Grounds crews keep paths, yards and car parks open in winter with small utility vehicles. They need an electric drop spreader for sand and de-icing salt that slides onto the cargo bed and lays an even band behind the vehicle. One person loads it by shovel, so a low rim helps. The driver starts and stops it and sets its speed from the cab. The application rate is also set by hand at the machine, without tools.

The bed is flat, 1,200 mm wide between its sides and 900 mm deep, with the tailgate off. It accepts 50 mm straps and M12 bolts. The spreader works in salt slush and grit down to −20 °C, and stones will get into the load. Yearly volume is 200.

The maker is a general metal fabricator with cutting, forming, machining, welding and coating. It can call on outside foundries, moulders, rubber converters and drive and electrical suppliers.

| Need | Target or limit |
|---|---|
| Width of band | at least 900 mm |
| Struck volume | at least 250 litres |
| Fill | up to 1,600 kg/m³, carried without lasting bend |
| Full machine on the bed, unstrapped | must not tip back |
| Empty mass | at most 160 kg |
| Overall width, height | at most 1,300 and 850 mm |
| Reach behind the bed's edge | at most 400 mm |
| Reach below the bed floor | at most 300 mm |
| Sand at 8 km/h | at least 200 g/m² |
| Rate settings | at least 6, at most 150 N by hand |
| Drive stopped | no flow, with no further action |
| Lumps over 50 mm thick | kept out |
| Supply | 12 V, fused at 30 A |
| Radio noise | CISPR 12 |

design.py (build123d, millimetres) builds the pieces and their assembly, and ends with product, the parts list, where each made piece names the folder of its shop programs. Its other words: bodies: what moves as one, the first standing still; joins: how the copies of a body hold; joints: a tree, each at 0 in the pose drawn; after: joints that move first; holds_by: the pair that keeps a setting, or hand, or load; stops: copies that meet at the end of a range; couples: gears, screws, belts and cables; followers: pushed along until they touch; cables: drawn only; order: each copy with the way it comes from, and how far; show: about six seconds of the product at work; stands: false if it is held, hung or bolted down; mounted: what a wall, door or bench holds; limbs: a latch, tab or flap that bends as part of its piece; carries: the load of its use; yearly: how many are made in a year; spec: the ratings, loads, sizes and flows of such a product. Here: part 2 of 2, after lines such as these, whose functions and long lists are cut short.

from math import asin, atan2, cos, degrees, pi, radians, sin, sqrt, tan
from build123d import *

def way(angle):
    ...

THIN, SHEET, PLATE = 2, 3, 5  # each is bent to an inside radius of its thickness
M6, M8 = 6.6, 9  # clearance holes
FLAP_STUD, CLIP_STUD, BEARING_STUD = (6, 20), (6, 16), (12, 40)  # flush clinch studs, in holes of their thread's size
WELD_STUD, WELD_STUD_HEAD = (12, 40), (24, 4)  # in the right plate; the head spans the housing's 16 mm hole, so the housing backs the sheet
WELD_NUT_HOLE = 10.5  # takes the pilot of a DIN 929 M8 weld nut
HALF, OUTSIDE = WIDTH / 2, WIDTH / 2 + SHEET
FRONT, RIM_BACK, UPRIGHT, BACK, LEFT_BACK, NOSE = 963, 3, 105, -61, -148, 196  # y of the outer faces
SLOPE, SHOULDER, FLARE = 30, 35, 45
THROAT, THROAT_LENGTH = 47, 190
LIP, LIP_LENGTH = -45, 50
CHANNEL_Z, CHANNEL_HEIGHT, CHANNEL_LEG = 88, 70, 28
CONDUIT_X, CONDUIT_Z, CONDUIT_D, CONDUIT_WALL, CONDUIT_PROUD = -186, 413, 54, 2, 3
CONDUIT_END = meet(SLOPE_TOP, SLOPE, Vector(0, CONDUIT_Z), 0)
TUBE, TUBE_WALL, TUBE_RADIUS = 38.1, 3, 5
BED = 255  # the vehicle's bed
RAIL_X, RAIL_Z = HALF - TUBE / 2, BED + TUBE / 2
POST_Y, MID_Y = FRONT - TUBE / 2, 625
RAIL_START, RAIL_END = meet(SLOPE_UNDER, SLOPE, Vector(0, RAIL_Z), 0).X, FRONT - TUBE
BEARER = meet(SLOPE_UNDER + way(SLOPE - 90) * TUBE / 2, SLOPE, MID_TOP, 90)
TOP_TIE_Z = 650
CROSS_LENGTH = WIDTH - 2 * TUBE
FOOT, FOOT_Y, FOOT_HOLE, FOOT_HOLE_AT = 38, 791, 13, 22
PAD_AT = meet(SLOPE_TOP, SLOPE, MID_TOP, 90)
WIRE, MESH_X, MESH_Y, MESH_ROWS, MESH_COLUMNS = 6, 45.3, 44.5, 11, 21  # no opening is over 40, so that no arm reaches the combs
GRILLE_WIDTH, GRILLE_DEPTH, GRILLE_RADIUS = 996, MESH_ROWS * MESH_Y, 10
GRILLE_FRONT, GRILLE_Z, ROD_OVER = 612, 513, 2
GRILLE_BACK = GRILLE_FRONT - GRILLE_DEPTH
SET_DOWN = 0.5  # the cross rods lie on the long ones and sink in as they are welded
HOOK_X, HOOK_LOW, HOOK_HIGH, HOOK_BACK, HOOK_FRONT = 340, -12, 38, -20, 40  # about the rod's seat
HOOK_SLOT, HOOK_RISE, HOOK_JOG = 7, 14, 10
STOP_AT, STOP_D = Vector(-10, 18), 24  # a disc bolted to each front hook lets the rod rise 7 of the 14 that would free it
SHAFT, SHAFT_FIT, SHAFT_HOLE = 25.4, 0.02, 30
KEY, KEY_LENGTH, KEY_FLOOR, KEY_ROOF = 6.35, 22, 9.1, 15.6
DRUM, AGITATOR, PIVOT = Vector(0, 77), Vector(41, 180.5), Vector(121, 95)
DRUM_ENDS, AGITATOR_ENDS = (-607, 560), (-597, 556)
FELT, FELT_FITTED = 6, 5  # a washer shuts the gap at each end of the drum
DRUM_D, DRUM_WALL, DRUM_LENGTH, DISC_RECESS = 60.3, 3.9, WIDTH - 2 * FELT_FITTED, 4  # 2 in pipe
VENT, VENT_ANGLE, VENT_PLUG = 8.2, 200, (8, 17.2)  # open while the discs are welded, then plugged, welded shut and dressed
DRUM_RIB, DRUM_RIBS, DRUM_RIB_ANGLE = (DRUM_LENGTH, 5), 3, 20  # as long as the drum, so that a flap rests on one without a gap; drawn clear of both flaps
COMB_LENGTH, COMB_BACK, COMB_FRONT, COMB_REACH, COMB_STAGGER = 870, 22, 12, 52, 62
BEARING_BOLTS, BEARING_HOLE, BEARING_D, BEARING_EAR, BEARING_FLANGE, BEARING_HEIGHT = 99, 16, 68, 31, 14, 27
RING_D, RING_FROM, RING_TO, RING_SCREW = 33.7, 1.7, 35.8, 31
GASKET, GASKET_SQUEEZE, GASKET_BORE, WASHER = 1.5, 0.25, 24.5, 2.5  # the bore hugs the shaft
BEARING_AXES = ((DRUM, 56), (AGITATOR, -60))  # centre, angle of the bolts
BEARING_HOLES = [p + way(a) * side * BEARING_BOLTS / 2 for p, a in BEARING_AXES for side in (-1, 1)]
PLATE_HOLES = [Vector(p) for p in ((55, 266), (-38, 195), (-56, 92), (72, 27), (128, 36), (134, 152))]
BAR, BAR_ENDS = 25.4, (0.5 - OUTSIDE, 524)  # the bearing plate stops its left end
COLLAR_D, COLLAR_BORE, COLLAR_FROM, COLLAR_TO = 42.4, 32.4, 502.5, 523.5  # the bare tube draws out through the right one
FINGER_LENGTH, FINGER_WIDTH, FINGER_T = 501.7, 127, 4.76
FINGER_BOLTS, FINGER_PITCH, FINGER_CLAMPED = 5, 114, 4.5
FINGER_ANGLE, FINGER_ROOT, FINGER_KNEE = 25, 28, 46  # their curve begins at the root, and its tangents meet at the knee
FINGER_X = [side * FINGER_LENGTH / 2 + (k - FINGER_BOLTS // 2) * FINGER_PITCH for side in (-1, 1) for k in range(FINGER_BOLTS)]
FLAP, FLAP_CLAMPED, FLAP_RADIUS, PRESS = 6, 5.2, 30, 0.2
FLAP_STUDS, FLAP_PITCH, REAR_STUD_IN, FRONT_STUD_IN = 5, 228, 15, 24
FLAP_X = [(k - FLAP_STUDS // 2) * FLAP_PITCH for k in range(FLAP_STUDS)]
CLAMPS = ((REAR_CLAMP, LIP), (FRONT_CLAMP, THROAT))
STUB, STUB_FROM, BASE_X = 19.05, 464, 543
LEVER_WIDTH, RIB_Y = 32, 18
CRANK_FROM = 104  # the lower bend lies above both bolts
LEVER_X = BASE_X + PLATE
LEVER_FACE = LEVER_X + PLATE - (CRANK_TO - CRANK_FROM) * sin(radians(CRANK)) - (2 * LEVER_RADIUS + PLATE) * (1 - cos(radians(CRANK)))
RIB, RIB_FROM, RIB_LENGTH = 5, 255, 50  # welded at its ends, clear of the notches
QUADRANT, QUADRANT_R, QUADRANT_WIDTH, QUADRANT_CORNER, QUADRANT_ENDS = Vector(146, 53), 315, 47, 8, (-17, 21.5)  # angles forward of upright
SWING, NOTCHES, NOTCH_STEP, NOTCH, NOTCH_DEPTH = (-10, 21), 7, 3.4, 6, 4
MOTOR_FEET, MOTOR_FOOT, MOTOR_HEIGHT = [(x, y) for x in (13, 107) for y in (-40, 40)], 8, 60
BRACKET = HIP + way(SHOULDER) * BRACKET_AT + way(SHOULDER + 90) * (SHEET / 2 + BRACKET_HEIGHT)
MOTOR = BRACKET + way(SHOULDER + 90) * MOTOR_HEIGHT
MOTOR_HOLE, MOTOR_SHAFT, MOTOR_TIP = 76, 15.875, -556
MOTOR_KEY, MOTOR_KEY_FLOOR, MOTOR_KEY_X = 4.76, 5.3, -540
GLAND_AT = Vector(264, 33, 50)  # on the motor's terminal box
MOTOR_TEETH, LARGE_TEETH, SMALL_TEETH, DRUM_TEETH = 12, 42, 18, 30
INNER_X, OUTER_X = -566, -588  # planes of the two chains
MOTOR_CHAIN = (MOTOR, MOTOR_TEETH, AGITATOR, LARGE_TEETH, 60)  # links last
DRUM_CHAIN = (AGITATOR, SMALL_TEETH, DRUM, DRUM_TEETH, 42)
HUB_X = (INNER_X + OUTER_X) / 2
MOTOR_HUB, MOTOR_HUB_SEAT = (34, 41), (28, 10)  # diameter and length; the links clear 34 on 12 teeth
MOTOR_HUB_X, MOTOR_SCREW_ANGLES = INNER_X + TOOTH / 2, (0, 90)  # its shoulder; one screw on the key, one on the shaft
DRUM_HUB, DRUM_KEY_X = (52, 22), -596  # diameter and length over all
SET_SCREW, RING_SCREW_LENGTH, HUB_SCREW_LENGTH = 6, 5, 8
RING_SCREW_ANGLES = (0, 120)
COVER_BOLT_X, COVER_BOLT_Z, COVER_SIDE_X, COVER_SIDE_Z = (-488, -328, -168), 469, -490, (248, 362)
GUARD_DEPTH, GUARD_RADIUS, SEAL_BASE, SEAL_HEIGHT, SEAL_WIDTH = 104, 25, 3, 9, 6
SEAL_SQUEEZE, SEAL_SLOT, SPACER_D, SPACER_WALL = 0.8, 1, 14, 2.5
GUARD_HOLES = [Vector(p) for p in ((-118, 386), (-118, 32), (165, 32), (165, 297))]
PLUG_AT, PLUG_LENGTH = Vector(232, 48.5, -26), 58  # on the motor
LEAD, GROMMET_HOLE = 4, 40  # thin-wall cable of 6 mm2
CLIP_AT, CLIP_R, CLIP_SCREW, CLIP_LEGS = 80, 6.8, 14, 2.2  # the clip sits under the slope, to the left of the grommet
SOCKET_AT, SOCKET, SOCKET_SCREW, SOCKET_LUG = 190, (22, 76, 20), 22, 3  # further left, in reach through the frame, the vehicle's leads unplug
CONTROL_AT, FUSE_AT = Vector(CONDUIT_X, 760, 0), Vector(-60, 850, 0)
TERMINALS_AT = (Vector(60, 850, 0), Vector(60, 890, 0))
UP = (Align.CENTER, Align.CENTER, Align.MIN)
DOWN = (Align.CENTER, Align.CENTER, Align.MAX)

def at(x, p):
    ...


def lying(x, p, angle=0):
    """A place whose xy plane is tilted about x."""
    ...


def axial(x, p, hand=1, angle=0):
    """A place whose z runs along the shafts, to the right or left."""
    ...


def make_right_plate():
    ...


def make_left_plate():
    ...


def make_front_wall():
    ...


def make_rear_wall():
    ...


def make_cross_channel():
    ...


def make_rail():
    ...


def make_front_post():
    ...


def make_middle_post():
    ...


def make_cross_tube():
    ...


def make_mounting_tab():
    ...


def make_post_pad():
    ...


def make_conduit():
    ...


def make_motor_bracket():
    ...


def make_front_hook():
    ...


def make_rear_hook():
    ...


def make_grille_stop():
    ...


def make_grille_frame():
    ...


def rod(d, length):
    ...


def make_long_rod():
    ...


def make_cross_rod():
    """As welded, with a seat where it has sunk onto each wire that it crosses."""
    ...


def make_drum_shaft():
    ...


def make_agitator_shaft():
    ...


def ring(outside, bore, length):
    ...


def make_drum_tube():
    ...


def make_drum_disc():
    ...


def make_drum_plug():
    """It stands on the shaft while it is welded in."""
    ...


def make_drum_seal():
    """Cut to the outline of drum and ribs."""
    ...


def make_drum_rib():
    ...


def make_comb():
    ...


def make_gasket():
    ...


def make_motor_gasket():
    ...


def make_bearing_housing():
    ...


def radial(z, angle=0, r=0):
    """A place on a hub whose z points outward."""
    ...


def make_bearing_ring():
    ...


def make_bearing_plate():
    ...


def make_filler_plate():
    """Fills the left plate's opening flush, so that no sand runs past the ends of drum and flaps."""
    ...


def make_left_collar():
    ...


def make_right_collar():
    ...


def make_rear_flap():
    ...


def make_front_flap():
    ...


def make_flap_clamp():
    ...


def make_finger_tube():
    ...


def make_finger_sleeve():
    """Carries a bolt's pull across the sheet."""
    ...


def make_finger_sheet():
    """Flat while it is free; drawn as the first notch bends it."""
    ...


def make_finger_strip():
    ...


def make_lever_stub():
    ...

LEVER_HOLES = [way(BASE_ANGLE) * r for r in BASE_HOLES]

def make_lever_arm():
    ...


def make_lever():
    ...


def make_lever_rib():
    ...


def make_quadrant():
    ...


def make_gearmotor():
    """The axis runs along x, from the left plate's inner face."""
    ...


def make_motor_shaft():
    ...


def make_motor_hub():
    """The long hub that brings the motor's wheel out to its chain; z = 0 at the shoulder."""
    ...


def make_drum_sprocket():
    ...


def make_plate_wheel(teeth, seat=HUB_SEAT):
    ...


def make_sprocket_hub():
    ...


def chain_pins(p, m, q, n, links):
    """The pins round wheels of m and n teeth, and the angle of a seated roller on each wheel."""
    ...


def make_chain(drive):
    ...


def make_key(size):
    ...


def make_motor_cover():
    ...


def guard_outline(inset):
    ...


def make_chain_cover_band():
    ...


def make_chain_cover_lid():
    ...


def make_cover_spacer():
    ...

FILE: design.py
def make_cover_seal():
    with BuildPart() as seal:
        for width, height, mode in ((SEAL_WIDTH, SEAL_HEIGHT, Mode.ADD), (SEAL_SLOT, SEAL_HEIGHT - SEAL_BASE - SEAL_SQUEEZE, Mode.SUBTRACT)):
            with BuildSketch():
                add(guard_outline((THIN - width) / 2))
                add(guard_outline((THIN + width) / 2), mode=Mode.SUBTRACT)
            extrude(amount=height, mode=mode)
    return seal.part


def make_grommet():
    with BuildPart() as grommet:
        with Locations((0, 0, -SHEET - 2), (0, 0, 0)):
            Cylinder(23, 2, align=UP)
        Cylinder(GROMMET_HOLE / 2, SHEET, align=DOWN)
        Hole(16)
    return grommet.part

def make_conduit_bush():
    with BuildPart() as bush:
        Cylinder(CONDUIT_D / 2, 2, align=UP)
        Cylinder(CONDUIT_D / 2 - CONDUIT_WALL + 0.3, 12, align=DOWN)
        Hole(22)
        fillet(bush.edges().group_by(Axis.Z)[-1], 1.5)
    return bush.part


def make_cable_clip():
    """The leads run along y; band and lining are one."""
    with BuildPart() as clip:
        with BuildSketch(Plane.XZ):
            Rectangle(21.5, CLIP_LEGS, align=Align.MIN)
            with Locations((0, CLIP_R)):
                Circle(CLIP_R)
                Circle(LEAD, mode=Mode.SUBTRACT)
        extrude(amount=7.5, both=True)
        with Locations((CLIP_SCREW, 0)):
            Hole(3.2)
    return clip.part


def make_socket():
    """Both halves of the connector, mated; the leads run along y."""
    with BuildPart() as socket:
        Box(*SOCKET, align=UP)
        fillet(socket.edges().filter_by(Axis.Y).group_by(Axis.Z)[-1], 4)
        with Locations((0, -14, SOCKET[2])):  # latch
            Box(8, 24, 3, align=UP)
        with Locations((SOCKET_SCREW, 0)):
            Box(SOCKET[0], SOCKET[0], SOCKET_LUG, align=UP)
            Hole(M6 / 2)
    return socket.part


def make_plug():
    with BuildPart() as plug:
        Box(18, 16, PLUG_LENGTH, align=UP)
        fillet(plug.edges().filter_by(Axis.Z), 3)
        with Locations((0, 1, 42)):
            Box(21, 18, 22)
    return plug.part


def make_speed_control():
    with BuildPart() as control:
        Box(140, 100, 70, align=UP)
        fillet(control.edges().filter_by(Axis.Z), 4)
        Box(170, 90, 3, align=UP)
        with GridLocations(156, 64, 2, 2):
            Hole(2.5)
        with Locations((40, 0, 70)):
            Cylinder(11, 16, align=UP)  # speed knob
            with Locations((0, 30)):  # on-off switch; there is no reverse, as the flaps trail on the drum
                Cylinder(6, 6, align=UP)
                Cylinder(2.5, 20, align=UP)
    return control.part


def make_fuse_holder():
    with BuildPart() as holder:
        Box(40, 22, 14, align=UP)
        fillet(holder.edges().filter_by(Axis.X), 3)
    return holder.part


def make_ring_terminal():
    with BuildPart() as terminal:
        with BuildSketch():
            with Locations((22, 0)):
                Circle(7.5)
                Circle(4.2, mode=Mode.SUBTRACT)
            Rectangle(16, 6, align=(Align.MIN, Align.CENTER))
        extrude(amount=1)
        with Locations(Pos(0, 0, 3) * Rot(0, 90, 0)):
            Cylinder(3, 12, align=UP)
    return terminal.part


HEXAGON = {6: (10, 4, 5.2, 7), 8: (13, 5.3, 6.8, 9.2), 12: (18, 7.5, 10.8, 14.4)}  # across flats, head, nut's hexagon, nut


def make_bolt(d, length):
    flats, head, _, _ = HEXAGON[d]
    with BuildPart() as bolt:
        with BuildSketch():
            RegularPolygon(flats / 2, 6, major_radius=False)
        extrude(amount=head)
        Cylinder(d / 2, length, align=DOWN)
    return bolt.part


def make_cap_screw():
    with BuildPart() as screw:
        Cylinder(6.5, 8, align=UP)
        Cylinder(4, 25, align=DOWN)
        with BuildSketch(Plane.XY.offset(8)):
            RegularPolygon(3, 6, major_radius=False)
        extrude(amount=-4, mode=Mode.SUBTRACT)
    return screw.part


def make_nut(d):
    flats, _, hexagon, height = HEXAGON[d]
    with BuildPart() as nut:
        with BuildSketch():
            RegularPolygon(flats / 2, 6, major_radius=False)
        extrude(amount=hexagon)
        Cylinder(0.44 * flats, height, align=UP)
        Hole(d / 2)
    return nut.part


def make_weld_nut():
    with BuildPart() as nut:
        with BuildSketch():
            RegularPolygon(7, 6, major_radius=False)
        extrude(amount=6.5)
        Cylinder(WELD_NUT_HOLE / 2 - 0.05, 0.9, align=DOWN)
        Hole(4)
    return nut.part


def make_weld_stud():
    """As welded, with the projections under its head melted flat."""
    with BuildPart() as stud:
        for (d, length), align in ((WELD_STUD_HEAD, UP), (WELD_STUD, DOWN)):
            Cylinder(d / 2, length, align=align)
    return stud.part


def make_washer():
    return ring(24, 13, WASHER)


def make_set_screw(length):
    with BuildPart() as screw:
        Cylinder(SET_SCREW / 2, length, align=DOWN)
        with BuildSketch():
            RegularPolygon(1.5, 6, major_radius=False)
        extrude(amount=-2.3, mode=Mode.SUBTRACT)
    return screw.part


def behind(place, grip):
    """Where a bolt's nut sits."""
    return place * Pos(0, 0, -grip) * Rot(180, 0, 0)


# Places that several pieces share; left comes before right
HANDS = (-1, 1)
_, MOTOR_TURN, LARGE_TURN = chain_pins(*MOTOR_CHAIN)
_, SMALL_TURN, DRUM_TURN = chain_pins(*DRUM_CHAIN)
BEARING_X = {hand: OUTSIDE + plate + GASKET - GASKET_SQUEEZE for hand, plate in zip(HANDS, (PLATE, 0))}  # the housings' backs
BEARINGS = [axial(hand * BEARING_X[hand], p, hand, a) for hand in HANDS for p, a in BEARING_AXES]
BEARING_SEATS = [axial(hand * (BEARING_X[hand] + BEARING_FLANGE), p, hand) for hand in HANDS for p in BEARING_HOLES]
RING_SCREWS = [b * radial(RING_SCREW, a, (SHAFT - SHAFT_FIT) / 2 + RING_SCREW_LENGTH) for b in BEARINGS for a in RING_SCREW_ANGLES]
FINGER_BAR = lying(0, PIVOT, FINGER_ANGLE)
MOTOR_SEAT = lying(-HALF, BRACKET, SHOULDER)
GEARMOTOR_AT = MOTOR_SEAT * Pos(0, 0, MOTOR_HEIGHT)
KEYED = (axial(HUB_X, AGITATOR, 1, LARGE_TURN), axial(DRUM_KEY_X, DRUM, 1, DRUM_TURN))
MOTOR_KEYED = axial(MOTOR_KEY_X, MOTOR, 1, MOTOR_TURN)
FLAP_STUD_AT = [lying(x, p, a) * Pos(0, 0, SHEET / 2) for p, a in CLAMPS for x in FLAP_X]
FINGER_BOLT_AT = [behind(FINGER_BAR * Pos(x, 0, 0), BAR / 2) for x in FINGER_X]
LEVER_BOLT_AT = [axial(LEVER_X + PLATE, PIVOT + p) for p in LEVER_HOLES]
PLATE_BOLT_AT = [axial(-HALF, p) for p in PLATE_HOLES]
MOTOR_BOLT_AT = [MOTOR_SEAT * Pos(x, y, MOTOR_FOOT) for x, y in MOTOR_FEET]

GUARD_BOLT_AT = [axial(-OUTSIDE - GUARD_DEPTH, p, -1) for p in GUARD_HOLES]
COVER_BOLT_AT = ([lying(x, Vector(UPRIGHT - THIN, COVER_BOLT_Z), 90) for x in COVER_BOLT_X]
                 + [lying(COVER_SIDE_X, Vector(LEFT_BACK - THIN, z), 90) for z in COVER_SIDE_Z])
DRUM_RIB_AT = [lying(0, DRUM + way(a) * DRUM_D / 2, a - 90) for a in [DRUM_RIB_ANGLE + k * 360 / DRUM_RIBS for k in range(DRUM_RIBS)]]
GRILLE_BOLT_AT = [axial(hand * (HOOK_X - PLATE / 2 - SHEET), Vector(GRILLE_FRONT, GRILLE_Z) + STOP_AT, -hand) for hand in HANDS]
CONDUIT_MOUTH = Vector(UPRIGHT - CONDUIT_PROUD, CONDUIT_Z)
GROMMET = lying(CONDUIT_X, CONDUIT_END, SLOPE)
CLIP, CONNECTOR = (behind(GROMMET * Pos(-x, 0, 0) * Rot(0, 0, 90), SHEET) for x in (CLIP_AT, SOCKET_AT))
CLIP_STUD_AT = [GROMMET * Pos(-CLIP_AT, CLIP_SCREW, 0), GROMMET * Pos(-SOCKET_AT, SOCKET_SCREW, 0)]
COMB_AT = [lying(k * COMB_STAGGER, AGITATOR, 90 + 120 * k) * Pos(0, 0, (SHAFT - SHAFT_FIT) / 2) for k in (-1, 0, 1)]

if __name__ == "__main__":
    rail, front_post, middle_post, cross_tube, tab, pad = make_rail(), make_front_post(), make_middle_post(), make_cross_tube(), make_mounting_tab(), make_post_pad()
    front_hook, rear_hook, long_rod, cross_rod, sleeve = make_front_hook(), make_rear_hook(), make_long_rod(), make_cross_rod(), make_finger_sleeve()
    disc, rib, comb, gasket, housing, inner_ring = make_drum_disc(), make_drum_rib(), make_comb(), make_gasket(), make_bearing_housing(), make_bearing_ring()

    flap_clamp, finger_sheet, finger_strip, key, terminal = make_flap_clamp(), make_finger_sheet(), make_finger_strip(), make_key(KEY), make_ring_terminal()
    m6x20, m6x40, m8x16, m8x20, m8x120 = (make_bolt(*size) for size in ((6, 20), (6, 40), (8, 16), (8, 20), (8, 120)))
    flap_stud, clip_stud, bearing_stud = (rod(*size) for size in (FLAP_STUD, CLIP_STUD, BEARING_STUD))
    m6, m8, m12, weld_nut, washer, felt = make_nut(6), make_nut(8), make_nut(12), make_weld_nut(), make_washer(), make_drum_seal()
    ring_screw, hub_screw = make_set_screw(RING_SCREW_LENGTH), make_set_screw(HUB_SCREW_LENGTH)
    cross_tubes = ((Vector(RAIL_END - TUBE / 2, RAIL_Z), 0), (Vector(MID_Y, RAIL_Z), 0), (Vector(POST_Y, TOP_TIE_Z), 0), (BEARER, SLOPE))
    spacer, cap_screw, weld_stud, origin = make_cover_spacer(), make_cap_screw(), make_weld_stud(), Vector(0, 0)
    grille_stop = make_grille_stop()
    assembly = Compound(children=[
        Pos(-HALF - SHEET / 2, 0, 0) * make_left_plate(),  # Left plate-1
        Pos(HALF + SHEET / 2, 0, 0) * make_right_plate(),  # Right plate-1
        Pos() * make_front_wall(),  # Front wall-1
        Pos() * make_rear_wall(),  # Rear wall-1
        Pos(0, NOSE - SHEET / 2, CHANNEL_Z) * make_cross_channel(),  # Cross channel-1
        lying(CONDUIT_X, CONDUIT_MOUTH, -90) * Rot(0, 0, 180) * make_conduit(),  # Conduit-1
        *[lying(hand * RAIL_X, Vector(RAIL_START, RAIL_Z), -90) * Rot(0, 0, 180) * rail for hand in HANDS],  # Rail
        *[Pos(hand * RAIL_X, POST_Y, RAIL_Z) * front_post for hand in HANDS],  # Front post
        *[Pos(hand * RAIL_X, MID_Y, BED + TUBE) * middle_post for hand in HANDS],  # Middle post
        *[axial(-CROSS_LENGTH / 2, p, 1, a) * cross_tube for p, a in cross_tubes],  # Cross tube
        *[Pos(hand * RAIL_X, FOOT_Y, BED) * Rot(0, 0, a) * Pos(TUBE / 2, 0, 0) * tab for hand in HANDS for a in (0, 180)],  # Mounting tab
        *[lying(hand * RAIL_X, PAD_AT, SLOPE) * pad for hand in HANDS],  # Post pad
        Pos(0, GRILLE_BACK, GRILLE_Z) * make_grille_frame(),  # Grille frame-1
        *[axial((WIRE - GRILLE_WIDTH) / 2, Vector(GRILLE_BACK + k * MESH_Y, GRILLE_Z)) * long_rod for k in range(1, MESH_ROWS)],  # Long rod
        *[lying((k - MESH_COLUMNS // 2) * MESH_X, Vector(GRILLE_BACK - ROD_OVER, GRILLE_Z + WIRE - SET_DOWN), -90) * cross_rod for k in range(MESH_COLUMNS)],  # Cross rod
        *[axial(hand * HOOK_X, Vector(GRILLE_FRONT, GRILLE_Z)) * front_hook for hand in HANDS],  # Front hook
        *[axial(hand * HOOK_X, Vector(GRILLE_BACK, GRILLE_Z)) * rear_hook for hand in HANDS],  # Rear hook
        *[place * Pos(0, 0, -SHEET) * grille_stop for place in GRILLE_BOLT_AT],  # Grille stop
        *[place * m6x20 for place in GRILLE_BOLT_AT],  # Grille bolt
        *[behind(place, SHEET + PLATE) * m6 for place in GRILLE_BOLT_AT],  # Grille nut
        MOTOR_SEAT * make_motor_bracket(),  # Motor bracket-1
        lying(OUTSIDE, QUADRANT) * make_quadrant(),  # Quadrant-1
        axial(COLLAR_FROM, PIVOT) * make_right_collar(),  # Right collar-1
        axial(DRUM_ENDS[0], DRUM, 1, DRUM_TURN) * make_drum_shaft(),  # Drum shaft-1
        axial(-DRUM_LENGTH / 2, DRUM, 1, VENT_ANGLE) * make_drum_tube(),  # Drum tube-1
        *[axial(hand * (DRUM_LENGTH / 2 - DISC_RECESS), DRUM, -hand) * disc for hand in HANDS],  # Drum disc
        axial(0, DRUM, 1, VENT_ANGLE) * radial(0, 0, (SHAFT - SHAFT_FIT) / 2) * make_drum_plug(),  # Drum plug-1
        *[place * rib for place in DRUM_RIB_AT],  # Drum rib
        *[axial(hand * (HALF - (FELT + FELT_FITTED) / 2), DRUM, hand, DRUM_RIB_ANGLE) * felt for hand in HANDS],  # Drum seal
        axial(AGITATOR_ENDS[0], AGITATOR, 1, LARGE_TURN) * make_agitator_shaft(),  # Agitator shaft-1
        *[place * comb for place in COMB_AT],  # Comb
        axial(-OUTSIDE - PLATE, origin) * make_bearing_plate(),  # Bearing plate-1
        axial(-OUTSIDE, origin) * make_filler_plate(),  # Filler plate-1
        axial(-OUTSIDE, PIVOT) * make_left_collar(),  # Left collar-1
        *[place * m8x20 for place in PLATE_BOLT_AT],  # Plate bolt
        *[behind(place, SHEET + PLATE) * m8 for place in PLATE_BOLT_AT],  # Plate nut
        *[place * Pos(0, 0, GASKET_SQUEEZE - GASKET) * gasket for place in BEARINGS],  # Gasket
        *[place * housing for place in BEARINGS],  # Bearing housing
        *[place * inner_ring for place in BEARINGS],  # Bearing ring
        *[place * ring_screw for place in RING_SCREWS],  # Ring screw
        *[axial(-OUTSIDE, p, -1) * bearing_stud for p in BEARING_HOLES],  # Bearing stud
        *[axial(HALF, p, -1) * weld_stud for p in BEARING_HOLES],  # Weld stud
        *[place * washer for place in BEARING_SEATS],  # Bearing washer
        *[place * Pos(0, 0, WASHER) * m12 for place in BEARING_SEATS],  # Bearing nut
        Pos() * make_rear_flap(),  # Rear flap-1
        Pos() * make_front_flap(),  # Front flap-1
        *[lying(0, p, a) * Pos(0, 0, -SHEET / 2 - FLAP_CLAMPED) * flap_clamp for p, a in CLAMPS],  # Flap clamp
        *[behind(place, 0) * flap_stud for place in FLAP_STUD_AT],  # Flap stud
        *[behind(place, SHEET + FLAP_CLAMPED + THIN) * m6 for place in FLAP_STUD_AT],  # Flap nut
        FINGER_BAR * make_finger_tube(),  # Finger tube-1
        *[FINGER_BAR * Pos(hand * FINGER_LENGTH / 2, 0, BAR / 2) * Rot(0, 0, 180) * finger_sheet for hand in HANDS],  # Finger sheet
        *[FINGER_BAR * Pos(hand * FINGER_LENGTH / 2, 0, BAR / 2 + FINGER_CLAMPED) * finger_strip for hand in HANDS],  # Finger strip
        *[FINGER_BAR * Pos(x, 0, BAR / 2) * sleeve for x in FINGER_X],  # Finger sleeve
        *[place * m6x40 for place in FINGER_BOLT_AT],  # Finger bolt
        *[behind(place, BAR + FINGER_CLAMPED + THIN) * m6 for place in FINGER_BOLT_AT],  # Finger nut
        FINGER_BAR * Pos(STUB_FROM, 0, 0) * make_lever_stub(),  # Lever stub-1
        axial(BASE_X, PIVOT) * make_lever_arm(),  # Lever arm-1
        axial(LEVER_X, PIVOT) * make_lever(),  # Lever-1
        lying(LEVER_FACE + RIB / 2, PIVOT + Vector(RIB_Y, RIB_FROM)) * make_lever_rib(),  # Lever rib-1
        *[place * m6x20 for place in LEVER_BOLT_AT],  # Lever bolt
        *[behind(place, 2 * PLATE) * m6 for place in LEVER_BOLT_AT],  # Lever nut
        GEARMOTOR_AT * make_gearmotor(),  # Gearmotor-1
        axial(MOTOR_TIP, MOTOR, 1, MOTOR_TURN) * make_motor_shaft(),  # Motor shaft-1
        axial(-OUTSIDE, MOTOR, -1) * make_motor_gasket(),  # Motor gasket-1
        *[place * cap_screw for place in MOTOR_BOLT_AT],  # Motor bolt
        *[behind(place, MOTOR_FOOT + PLATE) * m8 for place in MOTOR_BOLT_AT],  # Motor nut
        axial(MOTOR_HUB_X, MOTOR, 1, MOTOR_TURN) * make_motor_hub(),  # Motor hub-1
        axial(INNER_X, MOTOR, 1, MOTOR_TURN) * make_plate_wheel(MOTOR_TEETH, MOTOR_HUB_SEAT[0]),  # Motor sprocket-1
        MOTOR_KEYED * Pos(MOTOR_KEY_FLOOR, 0, 0) * make_key(MOTOR_KEY),  # Motor key-1
        KEYED[0] * make_sprocket_hub(),  # Sprocket hub-1
        axial(INNER_X, AGITATOR, 1, LARGE_TURN) * make_plate_wheel(LARGE_TEETH),  # Large wheel-1
        axial(OUTER_X, AGITATOR, 1, SMALL_TURN) * make_plate_wheel(SMALL_TEETH),  # Small wheel-1
        axial(OUTER_X, DRUM, -1, DRUM_TURN) * make_drum_sprocket(),  # Drum sprocket-1
        *[place * Pos(KEY_FLOOR, 0, 0) * key for place in KEYED],  # Key
        *[place * radial(0, 0, KEY_FLOOR + KEY + HUB_SCREW_LENGTH) * hub_screw for place in KEYED],  # Hub screw
        MOTOR_KEYED * radial(0, 0, MOTOR_KEY_FLOOR + MOTOR_KEY + HUB_SCREW_LENGTH) * hub_screw,  # Hub screw-3
        MOTOR_KEYED * radial(0, MOTOR_SCREW_ANGLES[1], (MOTOR_SHAFT - SHAFT_FIT) / 2 + HUB_SCREW_LENGTH) * hub_screw,  # Hub screw-4
        axial(INNER_X, origin) * make_chain(MOTOR_CHAIN),  # Motor chain-1
        axial(OUTER_X, origin) * make_chain(DRUM_CHAIN),  # Drum chain-1
        axial(THIN - OUTSIDE - GUARD_DEPTH, origin) * make_chain_cover_band(),  # Chain cover band-1
        axial(-OUTSIDE - GUARD_DEPTH, origin) * make_chain_cover_lid(),  # Chain cover lid-1
        *[axial(-OUTSIDE, p, -1) * spacer for p in GUARD_HOLES],  # Cover spacer
        axial(-OUTSIDE - SEAL_HEIGHT, origin) * make_cover_seal(),  # Cover seal-1
        *[place * m8x120 for place in GUARD_BOLT_AT],  # Chain cover bolt
        *[behind(place, GUARD_DEPTH + SHEET) * weld_nut for place in GUARD_BOLT_AT],  # Chain cover nut
        Pos() * make_motor_cover(),  # Motor cover-1
        *[place * m8x16 for place in COVER_BOLT_AT],  # Motor cover bolt
        *[behind(place, THIN + SHEET) * weld_nut for place in COVER_BOLT_AT],  # Motor cover nut
        GEARMOTOR_AT * Pos(PLUG_AT) * make_plug(),  # Motor plug-1
        lying(CONDUIT_X, CONDUIT_MOUTH, 90) * make_conduit_bush(),  # Conduit bush-1
        GROMMET * make_grommet(),  # Grommet-1
        *[behind(place, 0) * clip_stud for place in CLIP_STUD_AT],  # Clip stud
        CLIP * make_cable_clip(),  # Cable clip-1
        CONNECTOR * make_socket(),  # Frame connector-1
        *[behind(place, SHEET + t) * m6 for place, t in zip(CLIP_STUD_AT, (CLIP_LEGS, SOCKET_LUG))],  # Clip nut
        Pos(CONTROL_AT) * make_speed_control(),  # Speed control-1
        Pos(FUSE_AT) * make_fuse_holder(),  # Fuse holder-1
        *[Pos(p) * terminal for p in TERMINALS_AT],  # Ring terminal
    ])


def names(piece, last, first=1):
    return [f"{piece}-{k}" for k in range(first, last + 1)]


def made(material, finish, *pieces, **more):
    return {p: {"folder": p.lower().replace(" ", "_"), "material": material, "finish": finish, **more} for p in pieces}


def bought(name, *pieces, **more):
    return {p: {"bought": name, **more} for p in pieces}


def thread(z, r0, r1, angle=0):
    return {"male": False, "d": SET_SCREW, "pitch": 1, "from": way(angle) * r1 + (0, 0, z), "to": way(angle) * r0 + (0, 0, z)}


def welds(piece, *others):
    return [[piece, other, "weld"] for other in others]


def clinched(piece, *studs):
    return [[stud, piece, "press"] for stud in studs]


def put(copies, direction=None, travel=60, **more):
    step = {"put": [copies] if isinstance(copies, str) else copies, **more}
    return {**step, "from": direction, "travel": travel} if direction else step


def normal(angle):
    return at(0, way(angle + 90))


def flap_steps(flap_name, k, inward, passage):
    """A flap and its clamp go onto their studs; the clamp comes in endwise, through the left opening."""
    p, a = CLAMPS[k - 1]
    off, aside = normal(a) * -12.5, at(0, inward) * 20
    return [put(flap_name, path=[off * 1.5, aside * 1.5, Z * -200]),
            put(f"Flap clamp-{k}", path=[off, aside, at(0, passage - p) - off - aside, X * -1100]),
            put(names("Flap nut", FLAP_STUDS * k, FLAP_STUDS * (k - 1) + 1), -normal(a), 20)]


X, Y, Z = Vector(1, 0, 0), Vector(0, 1, 0), Vector(0, 0, 1)
PAINT = "#d5d8dc paint"
GEARMOTOR = ("in-line gearmotor 12 V DC 180 W, 200 rpm, 8 N m, 18 N m at the start, foot mounted, shaft 5/8 in, with two leads and a sealed 50 A plug; "
             "brushed, suppressed by a choke at each brush and 4.7 nF from each brush to the can")  # these sit under its end cap
POLYURETHANE = "polyurethane rubber, 60 Shore D, flexural modulus 200 MPa"
BEARING = "oval flanged bearing unit UCFL205-16, shaft 25.4, bolts 99 apart"
RIBS = names("Drum rib", DRUM_RIBS)
LATCH = 1.6  # degrees that the lever bends to free its rib, with about 60 N at the grip
GLAND, PLUG_IN, PLUG_OUT = ((GEARMOTOR_AT * Pos(p)).position for p in (GLAND_AT, PLUG_AT + Z * PLUG_LENGTH, PLUG_AT))


def lead(colour, *through):
    return {"d": LEAD, "finish": f"{colour} rubber", "through": [["hopper", p, direction] for p, direction in through]}


product = {
    "name": "Electric slide-in drop spreader for sand and salt",
    "yearly": 200,

    "pieces": {
        **made("mild steel S235", PAINT, "Left plate", "Right plate", "Front wall", "Rear wall", "Cross channel", "Conduit", "Rail", "Front post",
               "Middle post", "Cross tube", "Mounting tab", "Post pad", "Front hook", "Rear hook", "Motor bracket", "Quadrant", "Right collar",
               "Bearing plate", "Filler plate", "Left collar", "Chain cover band", "Chain cover lid", "Cover spacer", "Motor cover"),
        **made("structural steel S355", "zinc steel", "Grille frame", "Long rod", "Cross rod"),
        **made("mild steel S235", "zinc steel", "Finger tube", "Finger sleeve", "Lever stub", "Lever rib", "Grille stop"),
        **made("structural steel S355", "zinc steel", "Lever", "Lever arm"),
        **made("mild steel S235", "grey paint", "Drum tube", "Drum disc", "Drum plug", "Drum rib"),
        **made("structural steel S355", "grey paint", "Comb", "Drum shaft", "Agitator shaft"),  # the journals stay bare
        **made("mild steel S235", "blackened steel", "Sprocket hub", "Motor hub"),
        **made("galvanised steel DX51D", "zinc steel", "Flap clamp", "Finger strip"),
        **made("rubber CR", "black rubber", "Gasket", "Motor gasket"),
        **made("rubber EPDM", "black rubber", "Rear flap", "Front flap"),  # flat strips that drum and fingers bend as drawn, and the grains push open
        **made("rubber", "red rubber", "Finger sheet", grade=POLYURETHANE),
        **made("felt", "grey felt", "Drum seal"),  # polyester, which doesn't rot; glued to the drum's ends
        **bought(GEARMOTOR, "Gearmotor", material="aluminium", finish="#9aa0a6 paint", grams=7500),
        **bought(GEARMOTOR, "Motor shaft", material="steel", finish="steel"),
        **bought(BEARING, "Bearing housing", material="cast iron", finish="#9aa0a6 paint", grams=540),
        **bought(BEARING, "Bearing ring", material="bearing steel 100Cr6", finish="steel",
                 threads=[thread(RING_SCREW, SHAFT / 2, RING_D / 2, a) for a in RING_SCREW_ANGLES]),
        **bought("weld-on plate sprocket ANSI 40, 12 teeth, bore 28", "Motor sprocket", material="mild steel S235", finish="blackened steel"),
        **bought("sprocket ANSI 40, 30 teeth, bore 1 in, keyway 1/4 in", "Drum sprocket", material="steel C45", finish="blackened steel",
                 threads=[thread(OUTER_X - DRUM_KEY_X, KEY_ROOF, DRUM_HUB[0] / 2)]),
        **bought("weld-on plate sprocket ANSI 40, 42 teeth, bore 45", "Large wheel", material="mild steel S235", finish="blackened steel"),

        **bought("weld-on plate sprocket ANSI 40, 18 teeth, bore 45", "Small wheel", material="mild steel S235", finish="blackened steel"),
        **bought("roller chain ANSI 40, 60 pitches, with connecting link", "Motor chain", material="steel", finish="grey steel", grams=480),
        **bought("roller chain ANSI 40, 42 pitches, with connecting link", "Drum chain", material="steel", finish="grey steel", grams=335),
        **bought("square key 1/4 in x 22", "Key", material="steel C45", finish="steel"),
        **bought("square key 3/16 in x 22", "Motor key", material="steel C45", finish="steel"),
        **bought("rubber U edge trim 6 x 9 for 2 mm sheet", "Cover seal", material="rubber EPDM", finish="black rubber"),  # a cut length, butted below
        **bought(GEARMOTOR, "Motor plug", material="PA6", finish="grey plastic", grams=25),
        **bought("rubber end bush for a conduit of 50 mm bore", "Conduit bush", material="rubber EPDM", finish="black rubber"),
        **bought("rubber grommet for a 40 mm hole, 40 x 32, flanges 46, 3 mm panel", "Grommet", material="rubber EPDM", finish="black rubber", flexible=True),
        **bought("rubber-lined steel cable clip for 8 mm, with an M6 eye", "Cable clip", material="steel", finish="zinc steel", grams=10),
        **bought("sealed two-pole connector 12 V 50 A, plug and socket, with a mounting lug", "Frame connector", material="PA6", finish="grey plastic", grams=40),
        **bought("one-way PWM speed controller 12 V DC with knob and on-off switch, 45 A for 3 s at the start, then 25 A current limit and stall cut-off",
                 "Speed control", material="ABS", finish="black plastic", grams=450),
        **bought("in-line fuse holder with slow-blow cartridge fuse 30 A", "Fuse holder", material="PA6", finish="black plastic", grams=15),  # bears 60 A for 4 s
        **bought("crimp ring terminal M8, 4-6 mm2, for the 12 V battery", "Ring terminal", material="copper, tinned", finish="tin"),
        **bought("ISO4017 M6x20", "Lever bolt", "Grille bolt"),
        **bought("ISO4017 M6x40", "Finger bolt"),
        **bought("ISO4017 M8x16", "Motor cover bolt"),
        **bought("ISO4017 M8x20", "Plate bolt"),
        **bought("ISO4762 M8x25", "Motor bolt"),
        **bought("ISO4017 M8x120", "Chain cover bolt"),
        **bought("STUD M6x20", "Flap stud"),
        **bought("STUD M6x16", "Clip stud"),
        **bought("STUD M12x40", "Bearing stud"),
        **bought("headed projection weld stud M12 x 40, head 24 x 4, stainless A4-70", "Weld stud", material="stainless steel 316", finish="stainless steel",
                 threads=[{"male": True, "d": WELD_STUD[0], "pitch": 1.75, "from": [0, 0, -WELD_STUD[1]], "to": [0, 0, -SHEET]}]),
        **bought("hexagon weld nut DIN 929 M8, plain steel", "Chain cover nut", "Motor cover nut", material="mild steel S235", finish="steel",
                 threads=[{"male": False, "d": 8, "pitch": 1.25, "from": [0, 0, -0.9], "to": [0, 0, 6.5]}]),
        **bought("ISO7040 M6", "Flap nut", "Finger nut", "Lever nut", "Clip nut", "Grille nut"),
        **bought("ISO7040 M8", "Plate nut", "Motor nut"),
        **bought("ISO7040 M12", "Bearing nut"),  # tightened to 45 N m, or 19 kN
        **bought("ISO7089 M12", "Bearing washer"),
        **bought("ISO4026 M6x5", "Ring screw"),  # the bearings' own, which come with them
        **bought("ISO4026 M6x8", "Hub screw"),  # locked with thread adhesive
    },
    "bodies": {
        "hopper": ["Left plate-1"],
        "motor": ["Motor shaft-1", "Motor key-1", "Motor hub-1", "Motor sprocket-1", *names("Hub screw", 4, 3)],
        "agitator": ["Agitator shaft-1", *names("Comb", 3), "Sprocket hub-1", "Large wheel-1", "Small wheel-1", "Key-1", "Hub screw-1",
                     "Bearing ring-2", "Bearing ring-4", *names("Ring screw", 4, 3), *names("Ring screw", 8, 7)],
        "drum": ["Drum shaft-1", "Drum tube-1", *names("Drum disc", 2), "Drum plug-1", *RIBS, *names("Drum seal", 2), "Drum sprocket-1", "Key-2", "Hub screw-2",
                 "Bearing ring-1", "Bearing ring-3", *names("Ring screw", 2), *names("Ring screw", 6, 5)],
        "finger bar": ["Finger tube-1", *names("Finger sheet", 2), *names("Finger strip", 2), *names("Finger sleeve", 10), *names("Finger bolt", 10),
                       *names("Finger nut", 10), "Lever stub-1", "Lever arm-1", "Lever-1", "Lever rib-1", *names("Lever bolt", 2), *names("Lever nut", 2)],
    },
    # MIG, in stitches on the combs and in plugs on the filler plate; the weld nuts are tacked, the grille and the weld studs are resistance welded.
    # The grille frame's ends and the motor cover's corner are welded too, each to its own piece
    "joins": [
        *[join for k in (1, 2) for join in welds(f"Rail-{k}", f"Front post-{k}", f"Middle post-{k}", *names("Cross tube", 2), *names("Mounting tab", 2 * k, 2 * k - 1))],
        *welds("Cross tube-3", *names("Front post", 2)),
        *welds("Cross tube-4", *names("Middle post", 2)),
        *welds("Front wall-1", *names("Rail", 2), *names("Front post", 2), *names("Middle post", 2), "Cross tube-4", *names("Post pad", 2), *names("Front hook", 2),
               "Conduit-1"),
        *welds("Rear wall-1", "Conduit-1", "Motor bracket-1", *names("Rear hook", 2), *names("Motor cover nut", 3)),
        *welds("Left plate-1", "Front wall-1", "Rear wall-1", "Cross channel-1", "Front post-1", "Motor bracket-1", *names("Chain cover nut", 4), *names("Motor cover nut", 5, 4)),
        *welds("Right plate-1", "Front wall-1", "Rear wall-1", "Cross channel-1", "Front post-2", "Quadrant-1", "Right collar-1", *names("Weld stud", 4)),
        *welds("Filler plate-1", "Bearing plate-1", "Left collar-1"),
        *welds("Grille frame-1", *names("Long rod", MESH_ROWS - 1), *names("Cross rod", MESH_COLUMNS)),
        *[join for rod_name in names("Cross rod", MESH_COLUMNS) for join in welds(rod_name, *names("Long rod", MESH_ROWS - 1))],
        *[["Grille frame-1", hook_name, "rests"] for hook_name in names("Front hook", 2) + names("Rear hook", 2)],
        *welds("Drum tube-1", *names("Drum disc", 2), "Drum plug-1", *RIBS),
        *welds("Drum shaft-1", *names("Drum disc", 2)),
        *welds("Agitator shaft-1", *names("Comb", 3)),
        *welds("Sprocket hub-1", "Large wheel-1", "Small wheel-1"),
        *welds("Motor hub-1", "Motor sprocket-1"),
        *welds("Lever arm-1", "Lever stub-1"),
        *welds("Lever-1", "Lever rib-1"),
        *welds("Chain cover lid-1", "Chain cover band-1", *names("Cover spacer", 4)),
        *clinched("Rear wall-1", *names("Flap stud", 5)),
        *clinched("Front wall-1", *names("Flap stud", 10, 6), *names("Clip stud", 2)),
        *clinched("Bearing plate-1", *names("Bearing stud", 4)),
        ["Cover seal-1", "Chain cover band-1", "clamp"],
        ["Motor gasket-1", "Gearmotor-1", "press"],
        ["Conduit bush-1", "Conduit-1", "press"],
    ],
    "joints": [
        {"name": "motor", "type": "hinge", "on": "hopper", "moves": "motor", "at": at(-HALF, MOTOR), "axis": -X},
        {"name": "agitator", "type": "hinge", "on": "hopper", "moves": "agitator", "at": at(0, AGITATOR), "axis": -X},
        {"name": "drum", "type": "hinge", "on": "hopper", "moves": "drum", "at": at(0, DRUM), "axis": -X},
        {"name": "rate", "type": "hinge", "on": "hopper", "moves": "finger bar", "at": at(0, PIVOT), "axis": -X, "range": SWING,
         "after": {"latch": LATCH}, "holds_by": ["Lever rib-1", "Quadrant-1"]},
    ],
    "stops": [{"joint": "rate", "at": end, "between": ["latch", "Quadrant-1"]} for end in SWING],
    "limbs": [  # lever and arm bend along their whole length, and each finger bends by itself
        {"name": "latch", "of": "Lever-1", "box": [[-80, CRANK_FROM, -40], [80, 400, 40]], "at": at(LEVER_X + PLATE / 2, PIVOT + Vector(RIB_Y, CRANK_FROM)), "axis": -Y,
         "range": [0, LATCH], "with": ["Lever rib-1"]},
        *[{"name": f"fingers {k}", "of": f"Finger sheet-{k}", "box": [[-HALF, FINGER_ROOT, -FINGER_WIDTH], [HALF, FINGER_WIDTH, FINGER_T + 1]], "axis": X, "range": [-13, 32],
           "at": (FINGER_BAR * Pos(hand * FINGER_LENGTH / 2, -FINGER_ROOT, (BAR + FINGER_T) / 2)).position} for k, hand in zip((1, 2), HANDS)],
    ],
    "followers": [{"joint": f"fingers {k}", "between": [f"fingers {k}", "Front flap-1"], "toward": -1} for k in (1, 2)],
    "couples": [
        {"follows": "agitator", "drive": "motor", "between": ["Large wheel-1", "Motor sprocket-1"], "belt": "Motor chain-1"},
        {"follows": "drum", "drive": "agitator", "between": ["Drum sprocket-1", "Small wheel-1"], "belt": "Drum chain-1"},
    ],
    "cables": [
        *[lead(colour, (GLAND + X * dx, at(0, way(SHOULDER))), (PLUG_IN + X * dx, -normal(SHOULDER)), (PLUG_OUT + X * dx, -normal(SHOULDER)),
               (Vector(CONDUIT_X + dx, UPRIGHT, CONDUIT_Z), Y), (Vector(CONDUIT_X + dx, CONDUIT_END.X - CONDUIT_D, CONDUIT_Z + 2 * LEAD), Y),
               (at(CONDUIT_X + dx, CONDUIT_END), at(0, way(-SLOPE))), ((CLIP * Pos(dx, 0, CLIP_R)).position, -X),
               *[((CONNECTOR * Pos(dx, end * SOCKET[1] / 2, SOCKET[2] / 2)).position, -X) for end in (1, -1)],
               (Vector(TUBE - RAIL_X + dx, 490, BED), -Z), (CONTROL_AT + (dx, -50, 30), Y))
          for colour, dx in (("red", -LEAD / 2), ("black", LEAD / 2))],
        lead("red", (CONTROL_AT + (10, 50, 30), Y), (FUSE_AT + (-20, 0, 7), X), (FUSE_AT + (20, 0, 7), X), (TERMINALS_AT[0] + Z * 3, X)),
        lead("black", (CONTROL_AT + (-10, 50, 30), Y), (TERMINALS_AT[1] + Z * 3, X)),
    ],
    "order": [
        put("Rail-1"), put(names("Cross tube", 2), X), put("Rail-2", X), put(names("Front post", 2), Y), put(names("Middle post", 2), Z),
        put(names("Cross tube", 4, 3), Z, 120), put(names("Mounting tab", 4), -Z),
        {"group": "front wall", "steps": [put("Front wall-1"), put(names("Flap stud", 10, 6), normal(THROAT)), put(names("Clip stud", 2), normal(SLOPE))]},
        {"group": "rear wall", "steps": [put("Rear wall-1"), put(names("Flap stud", 5), normal(LIP), 30)]},
        {"group": "left plate", "steps": [put("Left plate-1"), put(names("Chain cover nut", 4), X), put(names("Motor cover nut", 5, 4), path=[Y * 8, X * 60])]},
        {"group": "right plate", "steps": [put("Right plate-1"), put(names("Weld stud", 4), -X)]},
        put("@front wall", Z, 500), put(names("Post pad", 2) + names("Front hook", 2), normal(SLOPE), 300),
        put("@left plate", -X), put("@rear wall", X, 1100), put("Cross channel-1", X, 1100), put("@right plate", X),
        put("Conduit-1", -Y, 600), put(names("Rear hook", 2), Z, 300), put("Motor bracket-1", path=[X * 50, normal(SHOULDER) * 300]), put(["Quadrant-1", "Right collar-1"], X),
        put(names("Motor cover nut", 3), path=[Y * 60, Z * 400]),
        {"group": "drum", "steps": [put("Drum shaft-1"), put("Drum tube-1", X, 1200), put("Drum disc-1", -X, 130), put("Drum disc-2", X, 130),
                                    *[put(rib_name, Plane(place).z_dir) for rib_name, place in zip(RIBS, DRUM_RIB_AT)], put("Drum plug-1", at(0, way(VENT_ANGLE))),
                                    put("Drum seal-1", -X, 130), put("Drum seal-2", X, 130)]},
        {"group": "agitator", "steps": [put("Agitator shaft-1"), *[put(comb_name, X, 1100) for comb_name in names("Comb", 3)]]},
        {"group": "grille", "steps": [put("Grille frame-1"), put(names("Long rod", MESH_ROWS - 1), Z), put(names("Cross rod", MESH_COLUMNS), Z)]},
        {"group": "bearing plate", "steps": [put("Bearing plate-1"), put("Filler plate-1", X), put("Left collar-1", X), put(names("Bearing stud", 4), X)]},
        {"group": "motor sprocket", "steps": [put("Motor hub-1"), put("Motor sprocket-1", -X)]},
        {"group": "double sprocket", "steps": [put("Sprocket hub-1"), put("Large wheel-1", X), put("Small wheel-1", -X)]},
        {"group": "lever base", "steps": [put("Lever stub-1"), put("Lever arm-1", X)]},
        {"group": "lever", "steps": [put("Lever-1"), put("Lever rib-1", X)]},
        {"group": "chain cover", "steps": [put("Chain cover lid-1"), put(names("Cover spacer", 4), X), put("Chain cover band-1", X, 120), put("Cover seal-1", X)]},
        *flap_steps("Rear flap-1", 1, way(LIP), DRUM), *flap_steps("Front flap-1", 2, -way(THROAT), Vector(80, 80)),
        {"group": "finger bar", "steps": [
            put("Finger tube-1"), *[put(name, normal(FINGER_ANGLE)) for name in (*names("Finger sheet", 2), names("Finger sleeve", 10), *names("Finger strip", 2))],
            put(names("Finger bolt", 9), -normal(FINGER_ANGLE)), put(names("Finger nut", 9), normal(FINGER_ANGLE))]},
        put("@drum", -X, 1250), put("@agitator", -X, 1250), put("@finger bar", -X, 1250),
        put("@bearing plate", -X, 130), put(names("Plate bolt", 2), path=[X * 30, (0, 170, 90), Z * 500]),
        put(names("Plate bolt", 5, 3), path=[X * 50, Z * -200]), put("Plate bolt-6", path=[X * 50, Y * 200]), put(names("Plate nut", 6), -X),
        *[step for k, side in ((1, -X), (3, X)) for step in (
            put(names("Gasket", k + 1, k), side, 120), *[put([f"Bearing housing-{n}", f"Bearing ring-{n}"], side, 120) for n in (k, k + 1)],
            put(names("Bearing washer", 2 * k + 2, 2 * k - 1), side), put(names("Bearing nut", 2 * k + 2, 2 * k - 1), side))],
        *[put(name, Plane(place).z_dir, 10) for name, place in zip(names("Ring screw", 8), RING_SCREWS)],
        put("@lever base", X, 120), put("Finger bolt-10", -normal(FINGER_ANGLE)), put("Finger nut-10", path=[normal(FINGER_ANGLE) * 9, at(0, way(FINGER_ANGLE)) * 40, Y * 150]),
        put("@lever", path=[Z * 42, Y * 58, (-16.5, 0, 104), Z * 120, X * 80]), put(names("Lever bolt", 2), X), put(names("Lever nut", 2), -X, 12),
        put(["Gearmotor-1", "Motor shaft-1", "Motor plug-1"], path=[X * 60, normal(SHOULDER) * 300]),
        *[put([f"Motor bolt-{k}", f"Motor bolt-{k + 2}"], path=[normal(SHOULDER) * 26, at(0, way(SHOULDER)) * aside, Z * 250]) for k, aside in ((1, -50), (2, 50))],
        put(names("Motor nut", 4), -normal(SHOULDER), 15), put("Motor gasket-1", -X),
        put("Motor key-1", at(0, way(MOTOR_TURN)), 10), put(names("Key", 2), -X),
        put("@motor sprocket", -X), put("@double sprocket", -X), put("Drum sprocket-1", -X),
        *[put(name, at(0, way(a)), 20) for name, a in zip(names("Hub screw", 4), (LARGE_TURN, DRUM_TURN, *[MOTOR_TURN + a for a in MOTOR_SCREW_ANGLES]))],
        put("Motor chain-1", in_place="wound"), put("Drum chain-1", in_place="wound"),  # laid round open and closed by their connecting links
        put("@chain cover", -X, 120), put(names("Chain cover bolt", 4), -X, 130),
        put("Conduit bush-1", -Y, 20), put("Grommet-1", -normal(SLOPE), 30),
        put(["Cable clip-1", "Frame connector-1"], -normal(SLOPE), 30), put(names("Clip nut", 2), -normal(SLOPE), 30),
        put(["Speed control-1", "Fuse holder-1", *names("Ring terminal", 2)], Y, 300),
        put("Motor cover-1", -Y, 300), put(names("Motor cover bolt", 5), -Y),
        put("@grille", path=[Z * HOOK_RISE, Y * HOOK_JOG, Z * 300]),
        *[step for k, side in ((1, X), (2, -X)) for step in (
            put(f"Grille stop-{k}", path=[side * 5, Z * 300]), put(f"Grille bolt-{k}", side), put(f"Grille nut-{k}", -side))],
    ],
    "show": [
        {"move": {"motor": 1260}, "seconds": 2, "steady": True},
        {"move": {"latch": LATCH}, "seconds": 0.3},
        {"move": {"rate": 5 * NOTCH_STEP}, "seconds": 1},
        {"move": {"latch": 0}, "seconds": 0.3},
        {"move": {"motor": 2940}, "seconds": 2.6, "steady": True},
    ],
    "stands": False,  # it is bolted and strapped to the vehicle's bed
    "mounted": names("Mounting tab", 4),  # the rails lie on the bed too, and four straps pull in the side plates' slots
    "carries": [{"on": ["Front wall-1", "Rear wall-1"], "newtons": 4400}],
    "spec": {"volts": 12, "watts": 180, "size": [1180, 1115, 747], "grams": 148000,
             "loads": [{"joint": "motor", "newton_metres": 18}, {"joint": "rate", "newtons": 150}]},  # the torque is that of a start against a jam
}
